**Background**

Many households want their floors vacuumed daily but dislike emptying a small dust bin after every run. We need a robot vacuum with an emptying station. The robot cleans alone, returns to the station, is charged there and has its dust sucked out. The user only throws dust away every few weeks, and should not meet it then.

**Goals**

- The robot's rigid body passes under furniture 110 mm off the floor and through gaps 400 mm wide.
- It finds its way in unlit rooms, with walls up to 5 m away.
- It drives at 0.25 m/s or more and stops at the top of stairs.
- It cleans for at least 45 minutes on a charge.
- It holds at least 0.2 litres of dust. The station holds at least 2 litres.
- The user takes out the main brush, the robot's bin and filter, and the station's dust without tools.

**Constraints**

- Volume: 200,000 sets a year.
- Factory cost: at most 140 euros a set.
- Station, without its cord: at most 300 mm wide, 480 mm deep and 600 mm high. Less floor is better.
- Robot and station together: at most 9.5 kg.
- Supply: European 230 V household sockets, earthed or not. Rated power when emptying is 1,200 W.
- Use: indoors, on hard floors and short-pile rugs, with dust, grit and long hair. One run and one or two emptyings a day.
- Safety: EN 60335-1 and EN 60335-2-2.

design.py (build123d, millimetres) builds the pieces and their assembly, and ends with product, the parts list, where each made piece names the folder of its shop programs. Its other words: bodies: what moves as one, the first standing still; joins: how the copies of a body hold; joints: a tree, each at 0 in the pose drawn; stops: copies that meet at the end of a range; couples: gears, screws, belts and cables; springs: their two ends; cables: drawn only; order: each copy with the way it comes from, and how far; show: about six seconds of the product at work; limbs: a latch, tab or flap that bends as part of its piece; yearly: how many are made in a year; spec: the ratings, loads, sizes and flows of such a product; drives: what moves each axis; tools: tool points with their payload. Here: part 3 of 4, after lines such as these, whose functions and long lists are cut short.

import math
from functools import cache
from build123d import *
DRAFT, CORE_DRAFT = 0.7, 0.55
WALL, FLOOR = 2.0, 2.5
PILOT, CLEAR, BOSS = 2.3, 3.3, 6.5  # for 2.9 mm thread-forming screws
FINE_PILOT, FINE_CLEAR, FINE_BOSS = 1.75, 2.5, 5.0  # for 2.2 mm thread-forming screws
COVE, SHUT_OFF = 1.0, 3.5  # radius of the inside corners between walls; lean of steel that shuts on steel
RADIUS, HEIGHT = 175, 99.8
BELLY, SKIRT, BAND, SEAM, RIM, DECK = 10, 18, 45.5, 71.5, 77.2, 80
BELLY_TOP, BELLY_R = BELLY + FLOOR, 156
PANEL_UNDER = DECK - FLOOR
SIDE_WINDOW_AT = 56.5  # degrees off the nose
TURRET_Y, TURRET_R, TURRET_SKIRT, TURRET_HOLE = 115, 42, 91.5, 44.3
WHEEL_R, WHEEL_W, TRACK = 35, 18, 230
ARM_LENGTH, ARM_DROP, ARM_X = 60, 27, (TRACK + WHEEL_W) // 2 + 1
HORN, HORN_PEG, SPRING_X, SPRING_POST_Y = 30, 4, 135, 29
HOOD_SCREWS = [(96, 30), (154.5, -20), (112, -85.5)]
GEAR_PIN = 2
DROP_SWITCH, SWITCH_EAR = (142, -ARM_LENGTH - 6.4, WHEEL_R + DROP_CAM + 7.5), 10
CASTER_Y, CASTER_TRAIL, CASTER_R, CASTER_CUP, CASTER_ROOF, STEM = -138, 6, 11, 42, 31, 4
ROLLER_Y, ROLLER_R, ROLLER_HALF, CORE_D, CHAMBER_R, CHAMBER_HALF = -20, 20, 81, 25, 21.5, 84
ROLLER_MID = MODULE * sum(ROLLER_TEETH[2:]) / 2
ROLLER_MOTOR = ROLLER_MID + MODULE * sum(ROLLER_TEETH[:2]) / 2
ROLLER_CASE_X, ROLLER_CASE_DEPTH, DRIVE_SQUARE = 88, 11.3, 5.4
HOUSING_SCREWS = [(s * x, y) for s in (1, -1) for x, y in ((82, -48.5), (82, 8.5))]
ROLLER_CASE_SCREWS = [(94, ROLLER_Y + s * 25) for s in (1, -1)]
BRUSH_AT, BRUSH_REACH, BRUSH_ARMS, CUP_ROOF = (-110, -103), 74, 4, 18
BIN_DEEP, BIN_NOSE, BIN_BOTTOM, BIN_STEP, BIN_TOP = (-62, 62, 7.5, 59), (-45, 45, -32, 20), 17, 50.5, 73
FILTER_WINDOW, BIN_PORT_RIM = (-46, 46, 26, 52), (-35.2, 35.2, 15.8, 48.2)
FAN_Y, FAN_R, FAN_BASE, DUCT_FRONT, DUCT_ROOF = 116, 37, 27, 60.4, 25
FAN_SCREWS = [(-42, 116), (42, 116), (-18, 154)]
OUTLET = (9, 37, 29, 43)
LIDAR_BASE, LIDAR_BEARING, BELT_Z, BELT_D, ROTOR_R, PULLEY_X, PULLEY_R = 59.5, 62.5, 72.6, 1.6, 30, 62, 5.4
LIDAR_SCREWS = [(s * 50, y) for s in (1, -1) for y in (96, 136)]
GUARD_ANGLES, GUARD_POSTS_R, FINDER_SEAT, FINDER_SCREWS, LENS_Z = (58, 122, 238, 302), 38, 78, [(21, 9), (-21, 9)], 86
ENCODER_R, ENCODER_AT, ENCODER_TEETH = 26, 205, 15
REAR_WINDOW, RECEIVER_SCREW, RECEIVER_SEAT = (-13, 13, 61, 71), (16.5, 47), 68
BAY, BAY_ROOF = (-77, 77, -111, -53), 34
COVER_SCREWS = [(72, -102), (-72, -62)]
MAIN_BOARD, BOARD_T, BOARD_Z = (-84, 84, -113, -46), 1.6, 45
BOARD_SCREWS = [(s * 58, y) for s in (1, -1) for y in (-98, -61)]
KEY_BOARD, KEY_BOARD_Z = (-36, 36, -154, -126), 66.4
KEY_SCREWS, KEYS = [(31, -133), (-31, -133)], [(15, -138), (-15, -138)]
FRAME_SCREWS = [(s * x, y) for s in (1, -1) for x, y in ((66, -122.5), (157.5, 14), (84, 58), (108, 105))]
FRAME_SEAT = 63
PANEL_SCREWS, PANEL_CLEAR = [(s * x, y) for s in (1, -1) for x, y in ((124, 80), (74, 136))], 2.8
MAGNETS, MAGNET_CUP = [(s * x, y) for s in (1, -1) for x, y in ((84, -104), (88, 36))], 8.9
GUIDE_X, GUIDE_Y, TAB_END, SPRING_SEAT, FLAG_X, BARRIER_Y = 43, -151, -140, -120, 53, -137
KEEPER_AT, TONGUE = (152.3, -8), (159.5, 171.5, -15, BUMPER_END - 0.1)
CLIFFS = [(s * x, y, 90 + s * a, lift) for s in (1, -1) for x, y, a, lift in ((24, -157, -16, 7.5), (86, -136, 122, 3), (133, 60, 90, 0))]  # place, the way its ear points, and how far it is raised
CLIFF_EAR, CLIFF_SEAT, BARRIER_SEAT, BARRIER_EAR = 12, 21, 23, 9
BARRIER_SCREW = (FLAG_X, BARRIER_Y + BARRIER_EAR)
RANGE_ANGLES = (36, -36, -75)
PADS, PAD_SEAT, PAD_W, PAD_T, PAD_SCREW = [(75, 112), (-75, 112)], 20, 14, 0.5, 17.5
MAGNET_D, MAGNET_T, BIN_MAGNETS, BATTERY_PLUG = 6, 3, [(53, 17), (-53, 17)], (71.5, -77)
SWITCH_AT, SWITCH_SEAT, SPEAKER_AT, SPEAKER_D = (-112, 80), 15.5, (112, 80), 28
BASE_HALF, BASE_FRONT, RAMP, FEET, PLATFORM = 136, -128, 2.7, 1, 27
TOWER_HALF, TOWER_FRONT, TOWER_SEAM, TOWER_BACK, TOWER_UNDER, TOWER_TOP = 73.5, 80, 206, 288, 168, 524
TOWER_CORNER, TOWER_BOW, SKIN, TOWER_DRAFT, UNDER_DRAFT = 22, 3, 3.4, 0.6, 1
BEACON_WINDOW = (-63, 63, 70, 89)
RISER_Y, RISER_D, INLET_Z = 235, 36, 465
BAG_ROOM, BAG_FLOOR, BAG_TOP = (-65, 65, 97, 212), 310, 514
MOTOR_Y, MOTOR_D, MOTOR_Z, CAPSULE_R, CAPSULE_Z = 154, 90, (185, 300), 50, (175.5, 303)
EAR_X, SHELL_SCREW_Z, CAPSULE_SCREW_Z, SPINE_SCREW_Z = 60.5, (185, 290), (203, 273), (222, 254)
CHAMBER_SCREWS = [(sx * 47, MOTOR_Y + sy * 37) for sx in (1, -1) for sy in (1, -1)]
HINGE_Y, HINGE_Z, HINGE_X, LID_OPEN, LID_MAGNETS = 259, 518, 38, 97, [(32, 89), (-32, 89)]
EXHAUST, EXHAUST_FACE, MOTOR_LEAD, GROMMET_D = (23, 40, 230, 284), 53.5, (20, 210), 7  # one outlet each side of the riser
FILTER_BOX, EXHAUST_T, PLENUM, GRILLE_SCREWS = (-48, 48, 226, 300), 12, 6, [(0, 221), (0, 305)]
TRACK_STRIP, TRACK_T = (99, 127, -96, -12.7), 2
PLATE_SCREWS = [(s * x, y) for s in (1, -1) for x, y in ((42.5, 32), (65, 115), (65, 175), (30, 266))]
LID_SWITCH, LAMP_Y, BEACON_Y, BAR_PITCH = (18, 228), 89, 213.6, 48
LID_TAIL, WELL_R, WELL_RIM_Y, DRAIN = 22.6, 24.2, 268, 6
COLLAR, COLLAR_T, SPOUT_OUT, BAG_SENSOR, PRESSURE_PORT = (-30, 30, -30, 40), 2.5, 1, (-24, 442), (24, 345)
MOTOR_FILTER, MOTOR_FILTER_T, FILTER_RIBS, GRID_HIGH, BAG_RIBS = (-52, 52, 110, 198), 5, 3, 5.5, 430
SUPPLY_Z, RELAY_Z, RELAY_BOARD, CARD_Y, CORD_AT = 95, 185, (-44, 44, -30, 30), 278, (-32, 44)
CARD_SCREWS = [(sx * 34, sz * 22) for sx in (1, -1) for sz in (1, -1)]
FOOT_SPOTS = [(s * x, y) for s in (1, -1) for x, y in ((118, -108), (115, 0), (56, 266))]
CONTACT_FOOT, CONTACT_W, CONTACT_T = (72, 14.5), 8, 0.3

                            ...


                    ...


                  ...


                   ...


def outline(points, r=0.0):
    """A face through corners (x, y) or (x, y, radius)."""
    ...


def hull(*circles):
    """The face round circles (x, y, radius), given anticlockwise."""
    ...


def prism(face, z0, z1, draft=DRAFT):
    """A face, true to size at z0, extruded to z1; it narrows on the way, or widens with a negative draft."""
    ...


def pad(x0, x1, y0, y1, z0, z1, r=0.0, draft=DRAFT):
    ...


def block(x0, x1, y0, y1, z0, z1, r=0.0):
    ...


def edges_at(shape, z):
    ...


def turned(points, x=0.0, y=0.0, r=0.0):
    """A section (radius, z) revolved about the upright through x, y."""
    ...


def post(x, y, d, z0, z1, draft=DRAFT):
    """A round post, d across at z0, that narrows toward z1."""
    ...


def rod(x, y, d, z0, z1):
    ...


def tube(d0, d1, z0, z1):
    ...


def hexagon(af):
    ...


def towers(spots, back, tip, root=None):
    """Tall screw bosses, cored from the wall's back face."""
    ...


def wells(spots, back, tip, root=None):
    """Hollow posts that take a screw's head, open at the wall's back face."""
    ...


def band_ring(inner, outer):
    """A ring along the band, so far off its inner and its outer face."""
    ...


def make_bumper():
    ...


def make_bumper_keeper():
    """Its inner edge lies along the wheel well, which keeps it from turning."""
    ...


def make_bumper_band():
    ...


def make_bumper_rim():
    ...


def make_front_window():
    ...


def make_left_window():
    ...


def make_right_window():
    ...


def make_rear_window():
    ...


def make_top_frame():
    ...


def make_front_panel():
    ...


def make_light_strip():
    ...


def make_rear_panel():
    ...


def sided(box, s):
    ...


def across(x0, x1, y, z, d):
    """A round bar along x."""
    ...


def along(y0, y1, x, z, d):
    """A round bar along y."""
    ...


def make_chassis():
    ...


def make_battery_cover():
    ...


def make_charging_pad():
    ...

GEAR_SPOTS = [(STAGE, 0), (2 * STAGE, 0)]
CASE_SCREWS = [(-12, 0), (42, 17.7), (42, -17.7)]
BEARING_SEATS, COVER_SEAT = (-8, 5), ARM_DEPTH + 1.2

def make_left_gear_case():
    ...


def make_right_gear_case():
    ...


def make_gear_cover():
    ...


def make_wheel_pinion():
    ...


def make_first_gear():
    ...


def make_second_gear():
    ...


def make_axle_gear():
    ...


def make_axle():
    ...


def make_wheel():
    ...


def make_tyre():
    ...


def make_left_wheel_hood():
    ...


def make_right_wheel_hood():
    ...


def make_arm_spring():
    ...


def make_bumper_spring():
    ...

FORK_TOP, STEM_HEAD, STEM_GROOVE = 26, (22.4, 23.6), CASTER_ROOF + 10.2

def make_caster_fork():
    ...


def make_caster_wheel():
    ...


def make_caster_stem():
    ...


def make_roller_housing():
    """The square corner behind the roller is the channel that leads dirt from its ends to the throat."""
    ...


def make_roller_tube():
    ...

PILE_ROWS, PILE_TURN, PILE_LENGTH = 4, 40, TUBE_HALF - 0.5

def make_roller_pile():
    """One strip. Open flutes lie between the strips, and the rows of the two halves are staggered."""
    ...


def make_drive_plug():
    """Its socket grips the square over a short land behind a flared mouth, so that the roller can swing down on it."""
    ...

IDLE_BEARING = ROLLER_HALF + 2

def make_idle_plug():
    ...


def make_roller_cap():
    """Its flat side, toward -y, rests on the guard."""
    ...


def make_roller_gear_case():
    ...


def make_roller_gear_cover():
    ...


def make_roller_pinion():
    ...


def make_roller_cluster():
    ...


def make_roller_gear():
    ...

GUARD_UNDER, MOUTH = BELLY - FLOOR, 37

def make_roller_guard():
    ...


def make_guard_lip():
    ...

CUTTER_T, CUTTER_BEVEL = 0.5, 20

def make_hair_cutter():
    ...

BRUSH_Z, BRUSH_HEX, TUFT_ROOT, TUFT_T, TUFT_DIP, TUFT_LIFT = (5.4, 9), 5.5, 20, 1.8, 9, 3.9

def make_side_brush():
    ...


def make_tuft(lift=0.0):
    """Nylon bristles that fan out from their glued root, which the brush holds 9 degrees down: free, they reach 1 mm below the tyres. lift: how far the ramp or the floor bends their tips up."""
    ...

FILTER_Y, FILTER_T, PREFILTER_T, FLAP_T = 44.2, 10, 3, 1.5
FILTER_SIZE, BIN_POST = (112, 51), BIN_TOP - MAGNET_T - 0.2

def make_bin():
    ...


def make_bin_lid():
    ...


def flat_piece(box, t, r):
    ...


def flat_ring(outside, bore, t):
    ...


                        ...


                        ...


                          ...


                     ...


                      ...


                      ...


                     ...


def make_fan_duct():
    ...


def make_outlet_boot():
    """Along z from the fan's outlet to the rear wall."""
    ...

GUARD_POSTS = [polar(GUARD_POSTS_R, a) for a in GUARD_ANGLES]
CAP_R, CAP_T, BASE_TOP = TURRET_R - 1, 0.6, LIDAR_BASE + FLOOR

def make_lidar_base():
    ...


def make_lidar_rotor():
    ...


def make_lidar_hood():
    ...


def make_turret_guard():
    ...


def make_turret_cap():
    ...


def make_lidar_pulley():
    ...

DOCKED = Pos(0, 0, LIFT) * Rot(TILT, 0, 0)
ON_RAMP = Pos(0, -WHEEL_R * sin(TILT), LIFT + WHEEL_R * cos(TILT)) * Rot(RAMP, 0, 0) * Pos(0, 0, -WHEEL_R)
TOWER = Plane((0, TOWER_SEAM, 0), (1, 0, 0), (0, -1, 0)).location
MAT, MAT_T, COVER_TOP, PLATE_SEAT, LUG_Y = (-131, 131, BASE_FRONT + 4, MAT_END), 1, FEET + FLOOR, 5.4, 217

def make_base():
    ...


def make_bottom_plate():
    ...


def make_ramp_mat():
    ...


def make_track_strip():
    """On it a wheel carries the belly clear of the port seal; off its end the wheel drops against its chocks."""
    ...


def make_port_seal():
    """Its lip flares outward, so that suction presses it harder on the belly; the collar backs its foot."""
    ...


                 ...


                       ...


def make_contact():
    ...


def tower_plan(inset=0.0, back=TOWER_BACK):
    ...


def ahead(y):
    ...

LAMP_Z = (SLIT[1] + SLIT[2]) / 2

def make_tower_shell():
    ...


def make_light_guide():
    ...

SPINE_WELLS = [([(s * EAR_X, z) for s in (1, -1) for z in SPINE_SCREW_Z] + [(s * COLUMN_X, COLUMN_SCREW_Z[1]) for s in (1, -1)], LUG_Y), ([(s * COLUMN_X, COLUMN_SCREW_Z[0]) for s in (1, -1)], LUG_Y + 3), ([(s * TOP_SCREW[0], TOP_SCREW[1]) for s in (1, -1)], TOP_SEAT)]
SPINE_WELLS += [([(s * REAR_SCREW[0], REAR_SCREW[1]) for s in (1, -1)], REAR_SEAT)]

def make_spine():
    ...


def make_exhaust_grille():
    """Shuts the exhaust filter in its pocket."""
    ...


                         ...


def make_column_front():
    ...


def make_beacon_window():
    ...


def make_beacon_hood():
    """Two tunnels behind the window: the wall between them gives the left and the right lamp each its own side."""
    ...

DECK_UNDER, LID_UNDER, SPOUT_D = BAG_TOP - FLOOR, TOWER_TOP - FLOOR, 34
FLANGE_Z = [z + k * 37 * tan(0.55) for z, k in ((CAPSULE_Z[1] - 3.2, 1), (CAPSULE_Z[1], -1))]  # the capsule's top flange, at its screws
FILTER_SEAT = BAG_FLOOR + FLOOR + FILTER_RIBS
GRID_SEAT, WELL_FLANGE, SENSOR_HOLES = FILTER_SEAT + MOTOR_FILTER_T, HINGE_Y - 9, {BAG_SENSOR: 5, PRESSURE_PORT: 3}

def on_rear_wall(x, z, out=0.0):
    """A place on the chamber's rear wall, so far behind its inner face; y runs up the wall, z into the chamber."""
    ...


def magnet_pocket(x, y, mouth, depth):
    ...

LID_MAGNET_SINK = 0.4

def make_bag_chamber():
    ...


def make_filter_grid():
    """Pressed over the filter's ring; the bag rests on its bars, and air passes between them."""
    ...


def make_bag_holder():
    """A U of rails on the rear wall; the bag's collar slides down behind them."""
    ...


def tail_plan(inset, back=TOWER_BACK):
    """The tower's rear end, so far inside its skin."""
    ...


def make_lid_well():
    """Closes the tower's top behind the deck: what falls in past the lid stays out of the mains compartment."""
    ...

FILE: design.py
def lid_pin_holes():
    return [(across(s * (HINGE_X - 4), s * 120, HINGE_Y, HINGE_Z, 2.25), "+X" if s > 0 else "-X") for s in (1, -1)]


def finger_recess():
    return pad(-20, 20, TOWER_FRONT + SKIN - 5, TOWER_FRONT + SKIN + 8.5, TOWER_TOP, BAG_TOP + 5, 3)


def finger_hold():
    """Runs in under the recess's rear edge."""
    return block(-17, 17, 40, TOWER_FRONT + SKIN + 10.7, BAG_TOP + 5, TOWER_TOP - 1.7)


def make_station_lid():
    nose = TOWER_FRONT + SKIN
    with BuildPart() as lid:
        with BuildSketch(Plane.XY.offset(LID_UNDER)):  # its tail is narrower, to swing into the well
            add(tower_plan(SKIN + 0.5) & Pos(0, HINGE_Y + 3 - 200) * Face.make_rect(400, 400))
            add(tail_plan(SKIN + 2.5, HINGE_Y + LID_TAIL + SKIN + 2.5))
        extrude(amount=FLOOR)
        fillet(lid.faces().sort_by(Axis.Z)[-1].edges(), 0.8)
        join(pad(-22, 22, nose + 1.2, nose + 11.8, LID_UNDER + 0.5, BAG_TOP + 3.5, 2))
        cut(finger_recess(), finger_hold())
        join(pad(*grown(BAG_ROOM, 2.7), BAG_TOP + 2, LID_UNDER + 0.5, 20.7, -DRAFT) - pad(*grown(BAG_ROOM, 1.1), BAG_TOP + 2, LID_UNDER, 19.1))  # presses on the gasket
        join(*(post(x, y, 8.1, BAG_TOP, LID_UNDER + 0.5, -0.55) for x, y in LID_MAGNETS))
        cut(*(magnet_pocket(x, y, BAG_TOP, MAGNET_T + LID_MAGNET_SINK) + post(x, y, 4.8, BAG_TOP + MAGNET_T, LID_UNDER) for x, y in LID_MAGNETS))
        join(*(pad(s * HINGE_X - 2.2, s * HINGE_X + 2.2, HINGE_Y - 2.9, HINGE_Y + 2.9, LID_UNDER + 0.5, HINGE_Z) + across(s * HINGE_X - 2.1, s * HINGE_X + 2.1, HINGE_Y, HINGE_Z, 5.6) for s in (1, -1)))
        cut(*(hole for hole, _ in lid_pin_holes()))
    return lid.part


def upright(d, z0, z1, x=0.0, out=0.0):
    """A round bar up the capsule, in a half's coordinates."""
    return Plane.ZX * rod(out, x, d, z0, z1)


def capsule_room():
    return upright(2 * CAPSULE_R, 100, 400) & pad(-60, 60, CAPSULE_Z[0] + FLOOR, CAPSULE_Z[1] + 17, 0, 60, 0, 0.55)


def flange_holes():
    return [upright(CLEAR, CAPSULE_Z[1] - 4, 400, s * 47, 37) for s in (1, -1)]


def capsule_half():
    """Drawn as x, height and distance from the parting."""
    z0, z1 = CAPSULE_Z
    with BuildPart() as half:
        add(upright(2 * (CAPSULE_R + FLOOR), 100, 400) & pad(-60, 60, z0, z1, 0, 60, 0, 0.55))
        join(block(-68, 68, z0 + 1, z1 - 1, 0, FLOOR, 3))
        fillet([e for e in edges_at(half.part, FLOOR) if e.length > 100 and abs(e.center().X) < 60], COVE)
        join(pad(-53.5, 53.5, z1 - 3.2, z1, 0, 43, 0, 0.55))
        cut(capsule_room(), *flange_holes())
        join((pad(-60, 60, MOTOR_Z[0] + 3, MOTOR_Z[0] + 5.6, 60, 0, 0, 0.55) & upright(2 * CAPSULE_R + 2, z0, z1)) - upright(LOWER_MOUNT, z0, z1))  # carries the lower mount
        fillet([e for e in half.edges().filter_by(GeomType.ELLIPSE) if abs(math.hypot((e @ 0.3).X, (e @ 0.3).Z) - CAPSULE_R) < 0.01 and (e @ 0.3).Y < MOTOR_Z[1] - 12], COVE)
    return half.part


LOWER_MOUNT = 40
BOTH_EARS = lambda heights: [(s * EAR_X, z) for s in (1, -1) for z in heights]


def make_front_capsule():
    with BuildPart() as half:
        add(capsule_half())
        wells(BOTH_EARS(SHELL_SCREW_Z), 0, MOTOR_Y - 102)
        join(*(post(x, z, BOSS, 9.5, 1, -DRAFT) for x, z in BOTH_EARS(CAPSULE_SCREW_Z)))
        cut(*(rod(x, z, PILOT, 0, 8) for x, z in BOTH_EARS(CAPSULE_SCREW_Z)))
    return half.part


def make_rear_capsule():
    with BuildPart() as half:
        add(capsule_half())
        towers(BOTH_EARS(SPINE_SCREW_Z), 0, LUG_Y - MOTOR_Y)
        cut(*(rod(x, z, CLEAR, 0, FLOOR) for x, z in BOTH_EARS(CAPSULE_SCREW_Z)), *(rod(x, z, 8.6, 0, FLOOR) for x, z in BOTH_EARS(SHELL_SCREW_Z)))
        lead = -MOTOR_LEAD[0], MOTOR_LEAD[1]
        rims = [post(*lead, GROMMET_D + 4, EXHAUST_FACE - 2, 40, -DRAFT), *(pad(*grown(sided(EXHAUST, s), 3), EXHAUST_FACE, 18, 4, -DRAFT) for s in (1, -1))]
        join(*(rim - upright(2 * CAPSULE_R + 2, *CAPSULE_Z) for rim in rims))
        cut(*(pad(*sided(EXHAUST, s), EXHAUST_FACE, 15, 1) for s in (1, -1)), rod(*lead, GROMMET_D, 30, 60))  # two outlets, and the seat of the lead's grommet
    return half.part


def make_upper_mount():
    top = MOTOR_Z[1]
    with BuildPart() as mount:
        add(turned([(MOTOR_D / 2 - 1, top - 12), (CAPSULE_R, top - 12), (CAPSULE_R, top + 3), (37, top + 4), (35, BAG_FLOOR + 0.6), (31, BAG_FLOOR + 0.6), (31, top), (MOTOR_D / 2 - 1, top)]))
    return mount.part


def make_lower_mount():
    with BuildPart() as mount:
        add(turned([(8, CAPSULE_Z[0] + FLOOR), (LOWER_MOUNT / 2, CAPSULE_Z[0] + FLOOR), (LOWER_MOUNT / 2, MOTOR_Z[0] + 9), (12.6, MOTOR_Z[0] + 9), (12.6, MOTOR_Z[0]), (8, MOTOR_Z[0])]))  # stretched over the motor's tail
    return mount.part


RISER_TOP = INLET_Z - 24


def make_motor_filter():
    return flat_piece(MOTOR_FILTER, MOTOR_FILTER_T, 10)


def make_riser():
    with BuildPart() as riser:
        with BuildSketch(Plane.XY.offset(PLATFORM)):
            Circle(RISER_D / 2)
            Circle(RISER_D / 2 - WALL, mode=Mode.SUBTRACT)
        extrude(amount=RISER_TOP - PLATFORM)
    return riser.part


def spout_bore():
    return Plane.XZ * post(0, INLET_Z, SPOUT_D - 4.6, 0, 90, -0.55)


def make_elbow():
    reach, r = RISER_Y - on_rear_wall(0, INLET_Z).position.Y + SPOUT_OUT, SPOUT_D / 2
    with BuildPart() as elbow:
        add(turned([(0, RISER_TOP - 14), (20.1, RISER_TOP - 14), (20.5, INLET_Z), (20.2, INLET_Z + 21, 4), (0, INLET_Z + 21)]))
        join(Plane.XZ * turned([(0, 0), (r, 0), (r, reach - 0.6), (r - 0.9, reach), (0, reach)], 0, INLET_Z))  # its lip stands proud of the wall, in the collar's rubber ring
        cut(turned([(0, RISER_TOP - 14), (RISER_D / 2 + 0.4, RISER_TOP - 14), (RISER_D / 2 + 0.2, RISER_TOP), (17.4, RISER_TOP), (16.7, INLET_Z + 18.6, 2), (0, INLET_Z + 18.6)]), spout_bore())
    return elbow.part


# ================================================================ circuit boards
BAR_BOARD, BEACON_BOARD = (-29, 29, -6, 6), (-29, 29, -22, 6)
KEY_LEAD, LAMP_LEAD, BEACON_LEAD, BEACON_Z = (0, -129.5), (-15.5, 0), (11, 0), BEACON_WINDOW[3] + 6
# Sockets on the relay board: x, y, pins and pitch. JST ZH (1.5), PH (2.0), EH (2.5) and VH (7.92); no two of the low-voltage ones are alike.
RELAY_SOCKETS = {
    "mains": (-20, 21, 2, 7.92), "supply in": (-2, 21, 2, 7.92), "suction": (16.8, 21, 2, 7.92),
    "supply out": (-25.5, -25, 2, 2.5), "lamp": (-17.5, -25, 3, 1.5), "beacon": (-7.5, -25, 4, 2), "bag": (4.5, -25, 4, 1.5), "lid": (14.5, -25, 2, 1.5), "contacts": (23, -25, 2, 2),
}
# Sockets on the main board: x, y, pins, pitch and turn. JST ZH (1.5, 1 A), PH (2.0, 2 A), EH (2.5, 3 A) and VH (3.96, 10 A); a lead fits no socket in which it would do harm.
SOCKETS = {
    "side brush": (-78, -108, 2, 2, 0), "right drop": (-70, -108, 2, 2, 0), "right front cliff": (-61, -108, 3, 2, 0), "right range": (-51, -108, 3, 2, 0), "right barrier": (-41, -108, 3, 2, 0),
    "right nose cliff": (-30, -108, 3, 2, 0), "keys": (-14, -108, 6, 1.5, 0), "front sensor": (4, -108, 4, 2, 0), "left nose cliff": (30, -108, 3, 2, 0),
    "left barrier": (41, -108, 3, 2, 0), "left range": (51, -108, 3, 2, 0), "left front cliff": (61, -108, 3, 2, 0), "left drop": (70, -108, 2, 2, 0),
    "wall sensor": (-78, -51, 3, 2, 0), "right rear cliff": (-68, -51, 3, 2, 0), "lidar encoder": (-58, -51, 3, 2, 0), "fan": (-46.5, -51, 4, 2.5, 0), "lidar": (-35, -51, 4, 1.5, 0), "lidar motor": (-25, -51, 3, 1.5, 0),
    "speaker": (14, -51, 2, 1.5, 0), "left rear cliff": (23, -51, 3, 2, 0), "pads": (32, -51, 2, 2.5, 0), "switch": (50, -52, 2, 3.96, 0), "roller": (72, -51, 2, 2, 0),
    "right wheel": (-79, -82, 6, 2, 90), "left wheel": (79, -92, 6, 2, 90), "battery": (78, -72, 3, 3.96, 90), "beacon receiver": (-79, -64, 4, 2, 90),
}
SERIES = {1.5: "ZH", 2: "PH", 2.5: "EH", 3.96: "VH"}
PLUG_SIZE = {1.5: (3.5, 5.6, 1.5, 4.5), 2: (4.5, 8, 2, 6), 2.5: (3.8, 8.1, 2.5, 6), 3.96: (8.5, 16.5, 2, 6)}  # width, mated height, length past an end pin and height of the header, by pitch


def bare_board(box, holes, d):
    with BuildPart() as board:
        add(block(*box, 0, BOARD_T, 2))
        cut(*(rod(x, y, d, 0, BOARD_T) for x, y in holes))
    return board.part


BAR_HOLES = [(BAR_PITCH / 2, 0), (-BAR_PITCH / 2, 0)]


def make_main_board():
    with BuildPart() as board:
        add(bare_board(MAIN_BOARD, BOARD_SCREWS, 3.2))
        for x, y, pins, pitch, turn in (SOCKETS["battery"], SOCKETS["switch"]):  # holes for the VH headers' pins
            cut(*(Pos(x, y) * Rot(0, 0, turn) * rod((k - (pins - 1) / 2) * pitch, 0.55, 1.7, 0, BOARD_T) for k in range(pins)))
    return board.part


def make_key_board(): return bare_board(KEY_BOARD, KEY_SCREWS, 2.7)
def make_relay_board(): return bare_board(RELAY_BOARD, CARD_SCREWS, 3.2)
def make_lamp_board(): return bare_board(BAR_BOARD, BAR_HOLES, 2.7)
def make_beacon_board(): return bare_board(BEACON_BOARD, BAR_HOLES, 2.7)

# ================================================================ bought parts by their outsides; motors, bearings, screws, sockets and the plug to catalogue sizes
def pan_screw(d, length, head, high, point):
    with BuildPart() as screw:
        add(turned([(0, -length), (point[0] / 2, -length), (d / 2, point[1] - length), (d / 2, 0), (head / 2, 0), (head / 2, high * 0.5), (head * 0.31, high), (0, high)]))
        cut(*(Rot(0, 0, a) * block(-head * 0.25, head * 0.25, -d * 0.11, d * 0.11, high * 0.35, high) for a in (0, 90)))
    return screw.part


def dowel(d, length):
    with BuildPart() as pin:
        add(rod(0, 0, d, 0, length))
        chamfer(pin.edges().filter_by(GeomType.CIRCLE), d / 10)
    return pin.part


def knurled_pin(d, length):
    """Knurled at both ends, where the lugs grip it."""
    with BuildPart() as pin:
        add(dowel(d, length))
        cut(*(Rot(0, 0, 45 * k) * block(d / 2 - 0.12, d, -0.1, 0.1, z, z + 3) for k in range(8) for z in (0, length - 3)))
    return pin.part


def ring(bore, outside, width):
    return flat_ring(outside, bore, width)


def make_clip():
    with BuildPart() as clip:
        add(tube(3.2, 7, 0, 0.6))
        cut(block(0, 4, -1.35, 1.35, 0, 0.6))
    return clip.part


def motor_can(d, length, boss, shaft, pitch, screw):
    """Its face is z = 0; two tapped holes in it, two terminals behind."""
    with BuildPart() as can:
        add(turned([(0, 1.6), (boss / 2, 1.6), (boss / 2, 0), (d / 2, 0, 0.8), (d / 2, -length, 0.8), (0, -length)]))
        join(*(block(k - 0.3, k + 0.3, -1.2, 1.2, -length - 2, -length + 1) for k in (9, -9)))
        cut(rod(0, 0, shaft + 0.06, -length, 2), *(rod(0, k * pitch / 2, screw, -4, 0) for k in (1, -1)))
    return can.part


def motor_shaft(d, z0, z1):
    with BuildPart() as shaft:
        add(rod(0, 0, d, z0, z1))
    return shaft.part


def face_threads(pitch, d, lead):
    return [{"male": False, "d": d, "pitch": lead, "from": [0, k * pitch / 2, 0], "to": [0, k * pitch / 2, -4]} for k in (1, -1)]


def make_wheel_motor():
    with BuildPart() as motor:
        add(motor_can(24.4, 30.8, 6.4, 2, 17, 3))
        join(tube(5, 23, -33.6, -32), block(-2, 2, 7.5, 10.5, -36, -33))  # encoder board and Hall sensor
    return motor.part


def make_wheel_rotor():
    with BuildPart() as rotor:
        add(rod(0, 0, 2, -37, 7))
        join(rod(0, 0, 13, -37, -34.2))  # eight-pole magnet disc
    return rotor.part


def make_brush_motor():
    with BuildPart() as motor:
        add(motor_can(25, 49, 7.4, 6.4, 17, 3))
        cut(tube(24.4, 26, -49, -19))
    return motor.part


def make_brush_shaft():
    with BuildPart() as shaft:
        add(rod(0, 0, 6.4, -15, 5))
        join(prism(hexagon(BRUSH_HEX), 5, CUP_ROOF + FLOOR - 10, 0))
        cut(rod(0, 0, 3, 4.5, 11))
    return shaft.part


def make_fan():
    x0, x1, z0, z1 = OUTLET
    with BuildPart() as fan:
        add(turned([(17, FAN_BASE), (FAN_R, FAN_BASE, 5), (FAN_R, 45, 5), (22, 45), (21, 52), (0, 52), (0, 50), (17, 50)]))
        join(Plane.XZ * block(x0, x1, z0, z1, 0, -42, 2), *(prism(hull((x, y - FAN_Y, 4), (0.7 * x, 0.7 * (y - FAN_Y), 5)), FAN_BASE + 6, FAN_BASE + 8, 0) for x, y in FAN_SCREWS))
        cut(turned([(0, FAN_BASE), (17, FAN_BASE), (17, 29), (FAN_R - 2, 29, 3), (FAN_R - 2, 43, 3), (1.55, 43), (1.55, 50), (0, 50)]), Plane.XZ * block(x0 + 1.5, x1 - 2, z0 + 1.5, z1 - 1.5, 0, -43))
        join(tube(3.1, 36, 43, 50))
        cut(*(rod(x, y - FAN_Y, CLEAR, 30, 40) for x, y in FAN_SCREWS))
    return fan.part


def impeller(r, z0, z1, shaft, blades):
    """Straight blades on a disc at z1."""
    way = math.copysign(1, z1 - z0)
    with BuildPart() as wheel:
        add([rod(0, 0, 2 * r, z1 - way * 1.5, z1), rod(0, 0, *shaft)])
        join(*(Rot(0, 0, 360 * k / blades) * Pos(r * 0.45, 0) * Rot(0, 0, 40) * block(0, r * 0.58, -0.5, 0.5, z0, z1) for k in range(blades)))
    return wheel.part


def make_suction_motor():
    z0, z1 = MOTOR_Z
    with BuildPart() as motor:
        add(turned([(4.05, z0), (13, z0), (13, z0 + 10), (31, z0 + 18), (31, z1 - 42), (MOTOR_D / 2, z1 - 40), (MOTOR_D / 2, z1, 2), (17, z1), (17, z1 - 2), (MOTOR_D / 2 - 1.5, z1 - 2), (MOTOR_D / 2 - 1.5, z1 - 38), (4.05, z1 - 38)]))
        join(across(-42, 42, 0, z0 + 30, 12) - rod(0, 0, 20, z0, z1))  # brush holders
        cut(*(rod(*polar(37, 45 * k + 22.5), 8, z1 - 45, z1 - 36) for k in range(8)))
    return motor.part


def make_battery():
    with BuildPart() as pack:
        add([across(-67, 67, y, 9.6, 19.2) for y in (-18.8, 0, 18.8)])
        join(block(-67, 67, -24, 24, 9, 20.3))
    return pack.part


def make_cliff_sensor():
    """Looks down; its ear points along x."""
    with BuildPart() as sensor:
        add([block(-7, 7, -4.5, 4.5, 14, 27, 1.5), prism(hull((CLIFF_EAR, 0, 3.5), (4, 0, 4)), CLIFF_SEAT, CLIFF_SEAT + 2, 0), *(rod(x, 0, 4.6, 11, 15) for x in (3, -3))])
        cut(rod(CLIFF_EAR, 0, CLEAR, 15, 30))
    return sensor.part


def make_light_barrier():
    """Its slot lies along y, at x = 0, with an ear behind it."""
    with BuildPart() as sensor:
        add([block(-5, 5, -3, 6, 0, 6), block(-3, 3, 5, BARRIER_EAR + 3, 0, 2)])
        cut(block(-1.6, 1.6, -3, 2, 0, 6), rod(0, BARRIER_EAR, FINE_CLEAR, 0, 2))
    return sensor.part


def make_lidar_encoder():
    """Its slot lies along y, open at the top."""
    with BuildPart() as sensor:
        add(block(-4.5, 4.5, -2.5, 2.5, 0, 6.5))
        cut(block(-1.5, 1.5, -3, 3, 2.3, 7))
    return sensor.part


def make_beacon_receiver():
    """Two receivers that look along y, either side of a divider."""
    x, y = RECEIVER_SCREW
    with BuildPart() as sensor:
        add([block(-11, 11, y - 2, y + 3, BASE_TOP, RECEIVER_SEAT + 2), block(10, x + 2.8, y - 2, y + 2.8, RECEIVER_SEAT, RECEIVER_SEAT + 1.5), block(-0.5, 0.5, y, y + 8, BASE_TOP + 0.5, RECEIVER_SEAT + 2)])
        join(*(along(y, y + 4.5, k, BASE_TOP + 4, 4) for k in (3, -3)))
        cut(rod(x, y, FINE_CLEAR, RECEIVER_SEAT, RECEIVER_SEAT + 2))
    return sensor.part


def wall_sensor(port):
    """Glued on the bag chamber, with its nose in a hole of the wall."""
    with BuildPart() as sensor:
        add([block(-4, 4, -5, 5, -4, 0, 1), rod(0, 0, port - 0.1, 0, 2.5)])
    return sensor.part


def rim_sensor(half, z0, z1):
    """Glued behind a window."""
    with BuildPart() as sensor:
        add((block(-half, half, -175, -160, z0, z1) & band_ring(-12, -1)) - band_ring(-1.2, 1))
    return sensor.part


def make_microswitch():
    with BuildPart() as switch:
        add([block(-6.4, 6.4, -2.9, 2.9, 0, 6.5), block(6, SWITCH_EAR + 2.8, -2.8, 2.8, 0, 1.5)])
        cut(rod(SWITCH_EAR, 0, FINE_CLEAR, 0, 2))
    return switch.part


def make_switch_lever():
    """Free, its tip stands 11.5 high and it trips at 8.5; it is drawn pressed"""
    with BuildPart() as lever:
        with BuildSketch(Plane.XZ):
            add(outline([(-6, 6.5), (-4, 6.5), (6.4, 7.8), (6.4, 8.1), (-4, 6.8), (-6, 6.8)]))
        extrude(amount=2, both=True)
    return lever.part


def make_touch_spring():
    """A conical coil that carries a touch key up to the panel; drawn as its envelope"""
    top = PANEL_UNDER - KEY_BOARD_Z - BOARD_T
    with BuildPart() as spring:
        add(turned([(1.5, 0), (2, 0), (6, top), (5.5, top)]))
    return spring.part


def make_battery_plug():
    """Both halves, mated; the upper one snaps into the bay's roof."""
    roof = BAY_ROOF + FLOOR
    with BuildPart() as plug:
        add([block(-3.9, 3.9, -6.9, 6.9, BAY_ROOF - 8, roof + 6, 2), block(-3.9, 3.9, -8.4, 8.4, BAY_ROOF - 1.2, BAY_ROOF, 1)])
        join(*(Plane.YZ * prism(outline([(s * 6.5, roof + 0.05), (s * 7.5, roof + 0.05), (s * 6.5, roof + 4)]), -1.5, 1.5, 0) for s in (1, -1)))
    return plug.part


def make_power_switch():
    with BuildPart() as switch:
        add([block(-10.5, 10.5, -7.5, 7.5, 0, 2), block(-9.5, 9.5, -6.35, 6.35, -11, 0), block(-3.9, 3.9, -2.4, 2.4, -17.1, -11)])
        join(Plane.XZ * prism(outline([(-8.3, 2), (8.3, 2), (8.3, 5.1), (-8.3, 3)]), -5, 5, 0))
    return switch.part


def make_speaker():
    with BuildPart() as speaker:
        add(turned([(0, 1), (12, 1), (12, 0), (SPEAKER_D / 2, 0), (SPEAKER_D / 2, 3), (8, 4), (8, 6), (0, 6)]))
    return speaker.part


def make_range_finder():
    with BuildPart() as finder:
        add([block(-24, 24, 5, 13, FINDER_SEAT, FINDER_SEAT + 1.6), block(-15, 21, -14, 3, FINDER_SEAT + 1, 92, 1.5), block(-15, 15, 0, 10, FINDER_SEAT, 92), along(-26, -10, 0, LENS_Z, 8), along(-20, -10, 17, LENS_Z, 4.5)])
        join(rod(0, 0, 16, LIDAR_BEARING + 6.5, FINDER_SEAT + 2))  # the turning coil
        cut(*(rod(x, y, FINE_CLEAR, 70, 85) for x, y in FINDER_SCREWS))
    return finder.part


def make_lidar_belt():
    path = Pos(0, 0, BELT_Z) * hull((0, 0, ROTOR_R + BELT_D / 2), (PULLEY_X, 0, PULLEY_R + BELT_D / 2)).outer_wire()
    with BuildPart() as belt:
        with BuildSketch(Plane(path @ 0, z_dir=path % 0)):
            Circle(BELT_D / 2)
        sweep(path=path)
    return belt.part


def pleated_filter(w, h, t):
    with BuildPart() as cartridge:
        add(block(-w / 2, w / 2, -h / 2, h / 2, 0, t))
        cut(*(block(x - 1, x + 1, 5 - h / 2, h / 2 - 5, *((1, t), (0, t - 1))[k % 2]) for k, x in enumerate(range(6 - round(w / 2), round(w / 2) - 5, 3))))
    return cartridge.part


def make_bag():
    """A card collar with a rubber ring, a neck and the bag. Drawn slack at 2.2 l"""
    collar, body = on_rear_wall(0, INLET_Z), (-59.5, 59.5, BAG_ROOM[2] + 6, BAG_ROOM[3] - 7.5)
    with BuildPart() as bag:
        add([block(*body, GRID_SEAT + GRID_HIGH, BAG_TOP - 3, 16), collar * block(*COLLAR, 0.05, COLLAR_T), collar * rod(0, 0, 44, 1, 7.7)])
        cut(block(*grown(body, -1), GRID_SEAT + GRID_HIGH + 1, BAG_TOP - 4, 15), collar * rod(0, 0, SPOUT_D - 0.8, -1, 10))
    return bag.part


def make_lead_grommet():
    with BuildPart() as grommet:
        add(turned([(2.1, 1.5), (5, 1.5), (5, 0), (GROMMET_D / 2 + 0.3, 0), (GROMMET_D / 2 + 0.3, -3), (GROMMET_D / 2 - 0.4, -5), (2.1, -5)]))
    return grommet.part


def make_supply():
    with BuildPart() as supply:
        add([block(-38, 38, -25.4, 25.4, 0, 1.6), block(-12, 12, -12, 12, 1, 22), rod(-25, 4, 14, 1, 23), rod(22, 8, 10, 1, 19), rod(22, -6, 10, 1, 19), block(-26, 26, 18, 20, 1, 22), block(-37, -30, -12, -2, 1, 11), block(31, 37, -8, 8, 1, 11)])
        cut(*(rod(x, y, CLEAR, 0, 2) for x, y in CARD_SCREWS))
    return supply.part


def make_bushing():
    with BuildPart() as bushing:
        add(turned([(3, -2), (7.5, -2), (7.5, 0), (6, 0), (6, SKIN + 0.05), (6.5, SKIN + 0.05), (5.6, SKIN + 5), (3, SKIN + 5)]))
    return bushing.part


PLUG_R = 18.25


def make_plug():
    """CEE 7/17, lying on its side: a round face, and pins of 4.8 along x, 19 apart."""
    with BuildPart() as plug:
        add(turned([(0, 0), (4.5, 0), (6, 14), (13, 20), (14, 34), (PLUG_R, 36), (PLUG_R, 44, 1), (0, 44)]).rotate(Axis.Y, 90).translate((0, 0, PLUG_R)))
        join(*(across(43, 63, y, PLUG_R, 4.8) for y in (9.5, -9.5)))
        cut(*(block(30, 45, -2.5, 2.5, PLUG_R + s * 15.5, PLUG_R + s * 20) for s in (1, -1)))  # clear of the socket's earth clips
    return plug.part


@cache
def plugged_socket(pins, pitch):
    """A header with its keyed plug in it."""
    width, high, end, header = PLUG_SIZE[pitch]
    half, wide = (pins - 1) * pitch / 2 + end, width / 2
    with BuildPart() as socket:
        add([block(-half, half, -wide, wide, 0, header), block(0.6 - half, half - 0.6, 0.55 - wide, wide - 0.55, header - 1, high)])
    return socket.part


# ================================================================ places
FLIP = Rot(180, 0, 0)
SIDES = {"left": 1, "right": -1}  # as the robot sees them
ARMS = [DOCKED * Plane((s * ARM_X, -ARM_LENGTH, WHEEL_R), (0, 1, 0), (s, 0, 0)).location for s in (1, -1)]
AXLES = [arm * Pos(ARM_LENGTH, 0) for arm in ARMS]
DRIVE_END, IDLE_END = (DOCKED * Plane((0, ROLLER_Y, ROLLER_R), (0, s, 0), (s, 0, 0)).location for s in (1, -1))
ROLLER_CASE = DOCKED * Plane((ROLLER_CASE_X, ROLLER_Y, ROLLER_R), (0, 0, 1), (1, 0, 0)).location
CASTER, BRUSH, TURRET, FAN = (DOCKED * Pos(*at) for at in ((0, CASTER_Y), BRUSH_AT, (0, TURRET_Y), (0, FAN_Y)))
CASTER_AXLE = CASTER * Plane((0, -CASTER_TRAIL, CASTER_R), (0, 1, 0), (1, 0, 0)).location
BRUSH_MOTOR, LIDAR_MOTOR = BRUSH * Pos(0, 0, CUP_ROOF + FLOOR) * FLIP * Rot(0, 0, 90), TURRET * Pos(PULLEY_X, 0, LIDAR_BASE)
FRONT_HALF, REAR_HALF = (Plane((0, MOTOR_Y, 0), (s, 0, 0), (0, -s, 0)).location for s in (1, -1))
DROP_SWITCHES = [DOCKED * Plane((s * DROP_SWITCH[0], *DROP_SWITCH[1:]), (0, 1, 0), (0, 0, -1)).location for s in (1, -1)]
SWITCHES = DROP_SWITCHES + [Pos(*LID_SWITCH, BAG_TOP)]
BARRIERS = [DOCKED * Pos(s * FLAG_X, BARRIER_Y, BARRIER_SEAT) for s in (1, -1)]
CLIFF_PLACES = [DOCKED * Pos(x, y, lift) * Rot(0, 0, a) for x, y, a, lift in CLIFFS]
ENCODER = TURRET * Rot(0, 0, ENCODER_AT) * Pos(ENCODER_R, 0, BASE_TOP)
LAMP, BEACON = TOWER * Pos(0, LAMP_Z, ahead(LAMP_Y) - BOARD_T) * Rot(0, 0, 90), TOWER * Pos(0, BEACON_Z, ahead(BEACON_Y) - BOARD_T)
SUPPLY, RELAY = (TOWER * Pos(0, z, ahead(CARD_Y)) for z in (SUPPLY_Z, RELAY_Z))
BIN_BACK = DOCKED * Pos(0, DUCT_FRONT, BELLY_TOP) * Rot(90 - DRAFT, 0, 0)  # on the duct's front wall
FILTER_BACK = DOCKED * Pos(0, FILTER_Y + FILTER_T, BIN_BOTTOM + WALL) * Rot(90 - DRAFT, 0, 0) * Pos(0, FILTER_SIZE[1] / 2)
PLUG_AT = (20, TOWER_BACK + 24)


def spots(places, z, turn=Location(), frame=DOCKED):
    return [frame * Pos(x, y, z) * turn for x, y in places]


def socket_places(pins, pitch=2):
    return [DOCKED * Pos(x, y, BOARD_Z + BOARD_T) * Rot(0, 0, a) for x, y, n, p, a in SOCKETS.values() if (n, p) == (pins, pitch)]


def from_behind(places, y):
    return spots(places, ahead(y), FLIP, TOWER)


BOTH = lambda places: [(s * x, y) for s in (1, -1) for x, y in places]
GUIDES = BOTH([(GUIDE_X, GUIDE_Y)])
SCREWS = {  # 2.9 x 9.5
    "frame": spots(FRAME_SCREWS, FRAME_SEAT - FLOOR, FLIP),
    "hoods": spots(BOTH(HOOD_SCREWS), WHEEL_R + FLOOR),
    "roller": spots(HOUSING_SCREWS, ROLLER_R + FLOOR) + spots(ROLLER_CASE_SCREWS, ROLLER_R + FLOOR - 0.03),
    "cliffs": [place * Pos(CLIFF_EAR, 0, CLIFF_SEAT + 2) for place in CLIFF_PLACES],
    "keepers": spots(BOTH([KEEPER_AT]), SKIRT + 3.1 + FLOOR),
    "lidar": spots(LIDAR_SCREWS, BASE_TOP),
    "fan": spots(FAN_SCREWS, FAN_BASE + 8),
    "battery": spots(COVER_SCREWS, BELLY + 3, FLIP),
    "board": spots(BOARD_SCREWS, BOARD_Z + BOARD_T),
    "shell": from_behind(BOTH_EARS(SHELL_SCREW_Z), 102 + FLOOR),
    "capsule": from_behind(BOTH_EARS(CAPSULE_SCREW_Z), MOTOR_Y + FLOOR),
    "chamber": spots(CHAMBER_SCREWS, FLANGE_Z[0], FLIP, Location()),
    "spine": [place for places, y in SPINE_WELLS[:1] + SPINE_WELLS[2:] for place in from_behind(places, y + FLOOR)],
    "cards": spots(CARD_SCREWS, BOARD_T, frame=SUPPLY) + spots(CARD_SCREWS, BOARD_T, frame=RELAY),
    "grille": from_behind(GRILLE_SCREWS, TOWER_BACK + FLOOR),
    "plate": spots(PLATE_SCREWS, PLATE_SEAT - WALL, FLIP, Location()),
}
SHORT_SCREWS = {  # 2.9 x 6.5
    "pads": spots([(x, y + PAD_SCREW) for x, y in PADS], PAD_SEAT + PAD_T),
    "guides": spots(GUIDES, SKIRT + 3.9),
    "contacts": spots([(x, CONTACT_FOOT[0] + 5) for x, _ in PADS], CONTACT_FOOT[1] + CONTACT_T, frame=Location()),
}
SMALL_SCREWS = {  # 2.2 x 6.5
    "left cover": spots(CASE_SCREWS, COVER_SEAT, frame=ARMS[0]),
    "right cover": spots(CASE_SCREWS, COVER_SEAT, frame=ARMS[1]),
    "left drop": [DROP_SWITCHES[0] * Pos(SWITCH_EAR, 0, 1.5)],
    "right drop": [DROP_SWITCHES[1] * Pos(SWITCH_EAR, 0, 1.5)],
    "barriers": spots(BOTH([BARRIER_SCREW]), BARRIER_SEAT + 2),
    "keys": spots(KEY_SCREWS, KEY_BOARD_Z, FLIP),
    "panel": spots(PANEL_SCREWS, 68, FLIP),
    "guard": spots(GUARD_POSTS, TURRET_SKIRT - WALL, FLIP, TURRET),
    "finder": spots(FINDER_SCREWS, FINDER_SEAT + 1.6, frame=TURRET),
    "receiver": spots([RECEIVER_SCREW], RECEIVER_SEAT + 1.5, frame=TURRET),
    "lamp": spots(BAR_HOLES, 0, FLIP, LAMP),
    "beacon": spots(BAR_HOLES, 0, FLIP, BEACON),
    "lid switch": [Pos(LID_SWITCH[0] + SWITCH_EAR, LID_SWITCH[1], BAG_TOP + 1.5)],
}
MOTOR_SCREWS = {  # M3 x 5
    "left": spots([(0, 8.5), (0, -8.5)], WALL, frame=ARMS[0]),
    "right": spots([(0, 8.5), (0, -8.5)], WALL, frame=ARMS[1]),
}
BRUSH_SCREWS = {  # M3 x 6
    "motor": spots([(8.5, 0), (-8.5, 0)], CUP_ROOF, FLIP, BRUSH),
    "brush": [BRUSH * Pos(0, 0, 8) * FLIP],
}
MAGNET_PLACES = {
    "frame": spots(MAGNETS, 71.2),
    "panel": spots(MAGNETS, PANEL_UNDER - MAGNET_T),
    "bin": spots(BIN_MAGNETS, BIN_POST - MAGNET_T),
    "bin lid": spots(BIN_MAGNETS, BIN_TOP - MAGNET_T),
    "deck": spots(LID_MAGNETS, BAG_TOP - LID_MAGNET_SINK - MAGNET_T, frame=Location()),
    "station lid": spots(LID_MAGNETS, BAG_TOP + LID_MAGNET_SINK, frame=Location()),
}


def every(table):
    return [place for places in table.values() for place in places]


if __name__ == "__main__":
    screw, short_screw, long_screw = (pan_screw(2.9, length, 5.5, 2.4, (0.6, 2.3)) for length in (9.5, 6.5, 13))
    small_screw, m3, m25, m2 = pan_screw(2.2, 6.5, 4.2, 1.8, (0.4, 1.8)), pan_screw(3, 5, 5.6, 2.4, (2.3, 0.4)), pan_screw(2.5, 5, 5, 2.1, (1.9, 0.3)), pan_screw(2, 5, 4, 1.6, (1.5, 0.2))
    inner_686, outer_686, magnet, washer = ring(6, 8.2, 5), ring(8.3, 13, 5), ring(0, MAGNET_D, MAGNET_T), ring(4.3, 9, 0.8)
    gear_cover, wheel_motor, wheel_rotor, wheel_pinion, first_gear, second_gear = make_gear_cover(), make_wheel_motor(), make_wheel_rotor(), make_wheel_pinion(), make_first_gear(), make_second_gear()
    axle_gear, axle, wheel, tyre, gear_pin, arm_spring, bumper_spring = make_axle_gear(), make_axle(), make_wheel(), make_tyre(), dowel(GEAR_PIN, 18), make_arm_spring(), make_bumper_spring()
    cliff_sensor, range_sensor, microswitch, charging_pad, tuft = make_cliff_sensor(), rim_sensor(7, 60, 68), make_microswitch(), make_charging_pad(), make_tuft()
    switch_lever, touch_spring, brush_screw = make_switch_lever(), make_touch_spring(), pan_screw(3, 6, 5.6, 2.4, (2.3, 0.4))
    contact, foot, hinge_pin, light_barrier = make_contact(), make_foot(), knurled_pin(2, 12), make_light_barrier()
    track_strip, exhaust_seal, bumper_keeper, roller_pile, bent_tuft = make_track_strip(), make_exhaust_seal(), make_bumper_keeper(), make_roller_pile(), make_tuft(TUFT_LIFT)
    assembly = Compound(children=[
        Location() * make_base(),  # Base-1
        Location() * make_bottom_plate(),  # Bottom plate-1
        ON_RAMP * Pos(0, 0, -MAT_T) * make_ramp_mat(),  # Ramp mat-1
        *[Pos(x, y) * foot for x, y in FOOT_SPOTS],  # Foot
        *[ON_RAMP * Pos(x, 0) * track_strip for x in (0, -TRACK_STRIP[0] - TRACK_STRIP[1])],  # Track strip
        DOCKED * make_port_seal(),  # Port seal-1
        *[Pos(x, *CONTACT_FOOT) * contact for x, _ in PADS],  # Contact
        TOWER * make_column_front(),  # Column front-1
        TOWER * make_beacon_window(),  # Beacon window-1
        TOWER * make_beacon_hood(),  # Beacon hood-1
        BEACON * make_beacon_board(),  # Beacon board-1
        TOWER * make_tower_shell(),  # Tower shell-1
        TOWER * make_light_guide(),  # Light guide-1
        LAMP * make_lamp_board(),  # Lamp board-1
        TOWER * make_spine(),  # Spine-1
        SUPPLY * make_supply(),  # Supply-1
        RELAY * make_relay_board(),  # Relay board-1
        TOWER * Pos(0, (FILTER_BOX[2] + FILTER_BOX[3]) / 2, ahead(TOWER_BACK)) * pleated_filter(FILTER_BOX[1] - FILTER_BOX[0] - 1, FILTER_BOX[3] - FILTER_BOX[2] - 1, EXHAUST_T),  # Exhaust filter-1
        TOWER * Pos(0, 0, ahead(TOWER_BACK + FLOOR)) * make_exhaust_grille(),  # Exhaust grille-1
        *[REAR_HALF * Pos(x, 0, EXHAUST_FACE) * exhaust_seal for x in (0, -EXHAUST[0] - EXHAUST[1])],  # Exhaust seal
        REAR_HALF * Pos(-MOTOR_LEAD[0], MOTOR_LEAD[1], EXHAUST_FACE - 2) * make_lead_grommet(),  # Lead grommet-1
        TOWER * Pos(*CORD_AT, ahead(TOWER_BACK)) * make_bushing(),  # Cord bushing-1
        Pos(*PLUG_AT) * Rot(0, 0, 180) * make_plug(),  # Mains plug-1
        FRONT_HALF * make_front_capsule(),  # Front capsule-1
        REAR_HALF * make_rear_capsule(),  # Rear capsule-1
        Pos(0, MOTOR_Y) * make_suction_motor(),  # Suction motor-1
        Pos(0, MOTOR_Y) * impeller(41, MOTOR_Z[1] - 4, MOTOR_Z[1] - 15, (8, MOTOR_Z[0] + 2, MOTOR_Z[1] - 8), 9),  # Suction rotor-1
        Pos(0, MOTOR_Y) * make_upper_mount(),  # Upper mount-1
        Pos(0, MOTOR_Y) * make_lower_mount(),  # Lower mount-1
        Location() * make_bag_chamber(),  # Bag chamber-1
        Location() * make_lid_well(),  # Lid well-1
        Pos(0, 0, FILTER_SEAT) * make_motor_filter(),  # Motor filter-1
        Location() * make_filter_grid(),  # Filter grid-1
        on_rear_wall(0, INLET_Z) * make_bag_holder(),  # Bag holder-1
        Location() * make_bag(),  # Bag-1
        on_rear_wall(*BAG_SENSOR, 3) * wall_sensor(SENSOR_HOLES[BAG_SENSOR]),  # Bag sensor-1
        on_rear_wall(*PRESSURE_PORT, 3) * wall_sensor(SENSOR_HOLES[PRESSURE_PORT]),  # Pressure sensor-1
        Pos(0, RISER_Y) * make_riser(),  # Riser-1
        Pos(0, RISER_Y) * make_elbow(),  # Elbow-1
        Pos(0, 0, BAG_TOP) * make_lid_gasket(),  # Lid gasket-1
        Location() * make_station_lid(),  # Station lid-1
        *[Plane((x - 6, HINGE_Y, HINGE_Z), z_dir=(1, 0, 0)).location * hinge_pin for x in (HINGE_X, -HINGE_X)],  # Hinge pin
        DOCKED * make_chassis(),  # Chassis-1
        DOCKED * make_top_frame(),  # Top frame-1
        DOCKED * make_rear_window(),  # Rear window-1
        DOCKED * make_front_panel(),  # Front panel-1
        DOCKED * make_light_strip(),  # Light strip-1
        DOCKED * make_rear_panel(),  # Rear panel-1
        *[place * magnet for place in every(MAGNET_PLACES)],  # Magnet
        DOCKED * make_bumper(),  # Bumper-1
        DOCKED * make_bumper_band(),  # Bumper band-1
        DOCKED * make_bumper_rim(),  # Bumper rim-1
        DOCKED * make_front_window(),  # Front window-1
        DOCKED * Rot(0, 0, SIDE_WINDOW_AT) * make_left_window(),  # Left window-1
        DOCKED * Rot(0, 0, -SIDE_WINDOW_AT) * make_right_window(),  # Right window-1
        DOCKED * rim_sensor(28, 50, 64),  # Front sensor-1
        *[DOCKED * Rot(0, 0, a) * range_sensor for a in RANGE_ANGLES],  # Range sensor
        *[DOCKED * Pos(x, TAB_END, SKIRT + 1.55) * Rot(-90, 0, 0) * bumper_spring for x, _ in GUIDES],  # Bumper spring
        *[place * washer for place in spots(GUIDES, SKIRT + 3.1)],  # Guide washer
        *[DOCKED * Pos(s * KEEPER_AT[0], KEEPER_AT[1], SKIRT + 3.1) * Rot(0, 0, 90 - s * 90) * bumper_keeper for s in (1, -1)],  # Bumper keeper
        *[place * light_barrier for place in BARRIERS],  # Light barrier
        ARMS[0] * make_left_gear_case(),  # Left gear case-1
        ARMS[1] * make_right_gear_case(),  # Right gear case-1
        *[arm * gear_cover for arm in ARMS],  # Gear cover
        *[arm * wheel_motor for arm in ARMS],  # Wheel motor
        *[arm * wheel_rotor for arm in ARMS],  # Wheel rotor
        *[arm * wheel_pinion for arm in ARMS],  # Wheel pinion
        *[arm * Pos(*GEAR_SPOTS[0]) * first_gear for arm in ARMS],  # First gear
        *[arm * Pos(*GEAR_SPOTS[1]) * second_gear for arm in ARMS],  # Second gear
        *[arm * Pos(*at) * gear_pin for arm in ARMS for at in GEAR_SPOTS],  # Gear pin
        *[place * axle_gear for place in AXLES],  # Axle gear
        *[place * axle for place in AXLES],  # Axle
        *[place * wheel for place in AXLES],  # Wheel
        *[place * tyre for place in AXLES],  # Tyre
        *[place * inner_686 for place in [a * Pos(0, 0, z) for a in AXLES for z in BEARING_SEATS] + [IDLE_END * Pos(0, 0, IDLE_BEARING)]],  # 686 inner ring
        *[place * outer_686 for place in [a * Pos(0, 0, z) for a in AXLES for z in BEARING_SEATS] + [IDLE_END * Pos(0, 0, IDLE_BEARING)]],  # 686 outer ring
        *[DOCKED * Pos(s * SPRING_X, HORN_PEG / 2 - ARM_LENGTH, WHEEL_R + HORN) * Rot(-90, 0, 0) * arm_spring for s in (1, -1)],  # Arm spring
        DOCKED * make_left_wheel_hood(),  # Left wheel hood-1
        DOCKED * make_right_wheel_hood(),  # Right wheel hood-1
        *[place * microswitch for place in SWITCHES],  # Microswitch
        *[place * switch_lever for place in SWITCHES],  # Switch lever
        CASTER * make_caster_fork(),  # Caster fork-1
        CASTER * make_caster_stem(),  # Caster stem-1
        CASTER * Pos(0, 0, STEM_GROOVE) * make_clip(),  # Caster clip-1
        CASTER_AXLE * Pos(0, 0, -10) * knurled_pin(3, 20),  # Caster pin-1
        CASTER_AXLE * make_caster_wheel(),  # Caster wheel-1
        DOCKED * make_roller_housing(),  # Roller housing-1
        DRIVE_END * make_roller_tube(),  # Roller tube-1
        *[DRIVE_END * Pos(0, 0, s * (PILE_LENGTH / 2 + 0.1)) * Rot(0, 0, (k + s / 4) * 360 / PILE_ROWS) * roller_pile for s in (1, -1) for k in range(PILE_ROWS)],  # Roller pile
        DRIVE_END * make_drive_plug(),  # Drive plug-1
        IDLE_END * make_idle_plug(),  # Idle plug-1
        IDLE_END * make_roller_cap(),  # Roller cap-1
        ROLLER_CASE * make_roller_gear_case(),  # Roller gear case-1
        ROLLER_CASE * make_roller_gear_cover(),  # Roller gear cover-1
        ROLLER_CASE * make_roller_gear(),  # Roller gear-1
        ROLLER_CASE * Pos(0, 0, -3) * ring(8, 10.6, 5),  # 688 inner ring-1

        ROLLER_CASE * Pos(0, 0, -3) * ring(10.7, 16, 5),  # 688 outer ring-1
        ROLLER_CASE * Pos(ROLLER_MID, 0) * make_roller_cluster(),  # Roller cluster-1
        ROLLER_CASE * Pos(ROLLER_MID, 0) * dowel(GEAR_PIN, 12),  # Cluster pin-1
        ROLLER_CASE * Pos(ROLLER_MOTOR, 0) * make_roller_pinion(),  # Roller pinion-1
        ROLLER_CASE * Pos(ROLLER_MOTOR, 0) * motor_can(27.7, 37.8, 10, 2.3, 16, 2.5),  # Roller motor-1
        ROLLER_CASE * Pos(ROLLER_MOTOR, 0) * motor_shaft(2.3, -37, 11),  # Roller rotor-1
        *[place * m25 for place in spots([(ROLLER_MOTOR, 8), (ROLLER_MOTOR, -8)], WALL, frame=ROLLER_CASE)],  # Roller motor screw
        DOCKED * make_roller_guard(),  # Roller guard-1
        DOCKED * Pos(0, ROLLER_Y + MOUTH / 2 + 0.5, GUARD_UNDER) * make_guard_lip(),  # Guard lip-1
        DOCKED * Pos(0, 0, BELLY - CUTTER_T) * make_hair_cutter(),  # Hair cutter-1
        BRUSH_MOTOR * make_brush_motor(),  # Brush motor-1
        BRUSH_MOTOR * Rot(0, 0, 90) * make_brush_shaft(),  # Brush shaft-1
        BRUSH * make_side_brush(),  # Side brush-1
        BRUSH * Rot(0, 0, 180) * tuft,  # Tuft-1
        *[BRUSH * Rot(0, 0, 180 + 360 * k / BRUSH_ARMS) * bent_tuft for k in range(1, BRUSH_ARMS)],  # Bent tuft
        DOCKED * make_bin(),  # Bin-1
        DOCKED * make_bin_lid(),  # Bin lid-1
        DOCKED * Pos(0, 0, BIN_BOTTOM - FLAP_T) * make_port_flap(),  # Port flap-1
        FILTER_BACK * pleated_filter(*FILTER_SIZE, FILTER_T),  # Fine filter-1
        FILTER_BACK * FLIP * make_filter_gasket(),  # Filter gasket-1
        FILTER_BACK * Pos(0, -FILTER_SIZE[1] / 2, FILTER_T) * make_prefilter(),  # Prefilter-1
        DOCKED * Pos(0, 0, BIN_STEP - 2.1) * make_throat_seal(),  # Throat seal-1
        DOCKED * Pos(0, 0, BELLY_TOP) * make_bin_seal(),  # Bin seal-1
        BIN_BACK * Pos(0, (FILTER_WINDOW[2] + FILTER_WINDOW[3]) / 2 - BELLY_TOP) * make_filter_seal(),  # Filter seal-1
        DOCKED * make_fan_duct(),  # Fan duct-1
        FAN * Pos(0, 0, DUCT_ROOF) * make_fan_ring(),  # Fan ring-1
        FAN * make_fan(),  # Fan-1
        FAN * impeller(30, 31, 42, (3, 34, 49.5), 11),  # Fan impeller-1
        FAN * Plane(((OUTLET[0] + OUTLET[1]) / 2, 36.5, (OUTLET[2] + OUTLET[3]) / 2), (-1, 0, 0), (0, 1, 0)).location * make_outlet_boot(),  # Outlet boot-1
        TURRET * make_lidar_base(),  # Lidar base-1
        TURRET * make_lidar_rotor(),  # Lidar rotor-1
        TURRET * make_lidar_hood(),  # Lidar hood-1
        TURRET * make_range_finder(),  # Range finder-1
        TURRET * Pos(0, 0, BASE_TOP) * ring(0, 18, 6),  # Lidar coil-1
        TURRET * Pos(0, 0, LIDAR_BEARING) * ring(25, 28.8, 7),  # 6805 inner ring-1
        TURRET * Pos(0, 0, LIDAR_BEARING) * ring(28.9, 37, 7),  # 6805 outer ring-1
        LIDAR_MOTOR * motor_can(24.4, 12.3, 6.2, 2, 16, 2),  # Lidar motor-1
        LIDAR_MOTOR * motor_shaft(2, -12, 14.5),  # Lidar motor rotor-1
        *[place * m2 for place in spots([(0, 8), (0, -8)], FLOOR, frame=LIDAR_MOTOR)],  # Lidar motor screw
        TURRET * Pos(PULLEY_X, 0) * make_lidar_pulley(),  # Lidar pulley-1
        TURRET * make_lidar_belt(),  # Lidar belt-1
        ENCODER * make_lidar_encoder(),  # Lidar encoder-1
        TURRET * make_beacon_receiver(),  # Beacon receiver-1
        TURRET * make_turret_guard(),  # Turret guard-1
        TURRET * Pos(0, 0, HEIGHT - CAP_T) * make_turret_cap(),  # Turret cap-1
        DOCKED * Pos(0, (BAY[2] + BAY[3]) / 2, BELLY + 3.55) * make_battery(),  # Battery-1
        DOCKED * Pos(*BATTERY_PLUG) * make_battery_plug(),  # Battery plug-1
        DOCKED * make_battery_cover(),  # Battery cover-1
        DOCKED * Pos(0, 0, BOARD_Z) * make_main_board(),  # Main board-1
        DOCKED * Pos(0, 0, KEY_BOARD_Z) * make_key_board(),  # Key board-1
        *[place * touch_spring for place in spots(KEYS, KEY_BOARD_Z + BOARD_T)],  # Touch spring
        *[place * plugged_socket(2, 1.5) for place in socket_places(2, 1.5)],  # ZH2 socket
        *[place * plugged_socket(3, 1.5) for place in socket_places(3, 1.5)],  # ZH3 socket
        *[place * plugged_socket(4, 1.5) for place in socket_places(4, 1.5)],  # ZH4 socket
        *[place * plugged_socket(6, 1.5) for place in socket_places(6, 1.5)],  # ZH6 socket
        *[place * plugged_socket(2, 2.5) for place in socket_places(2, 2.5)],  # EH2 socket
        *[place * plugged_socket(4, 2.5) for place in socket_places(4, 2.5)],  # EH4 socket
        *[place * plugged_socket(2, 2) for place in socket_places(2)],  # PH2 socket
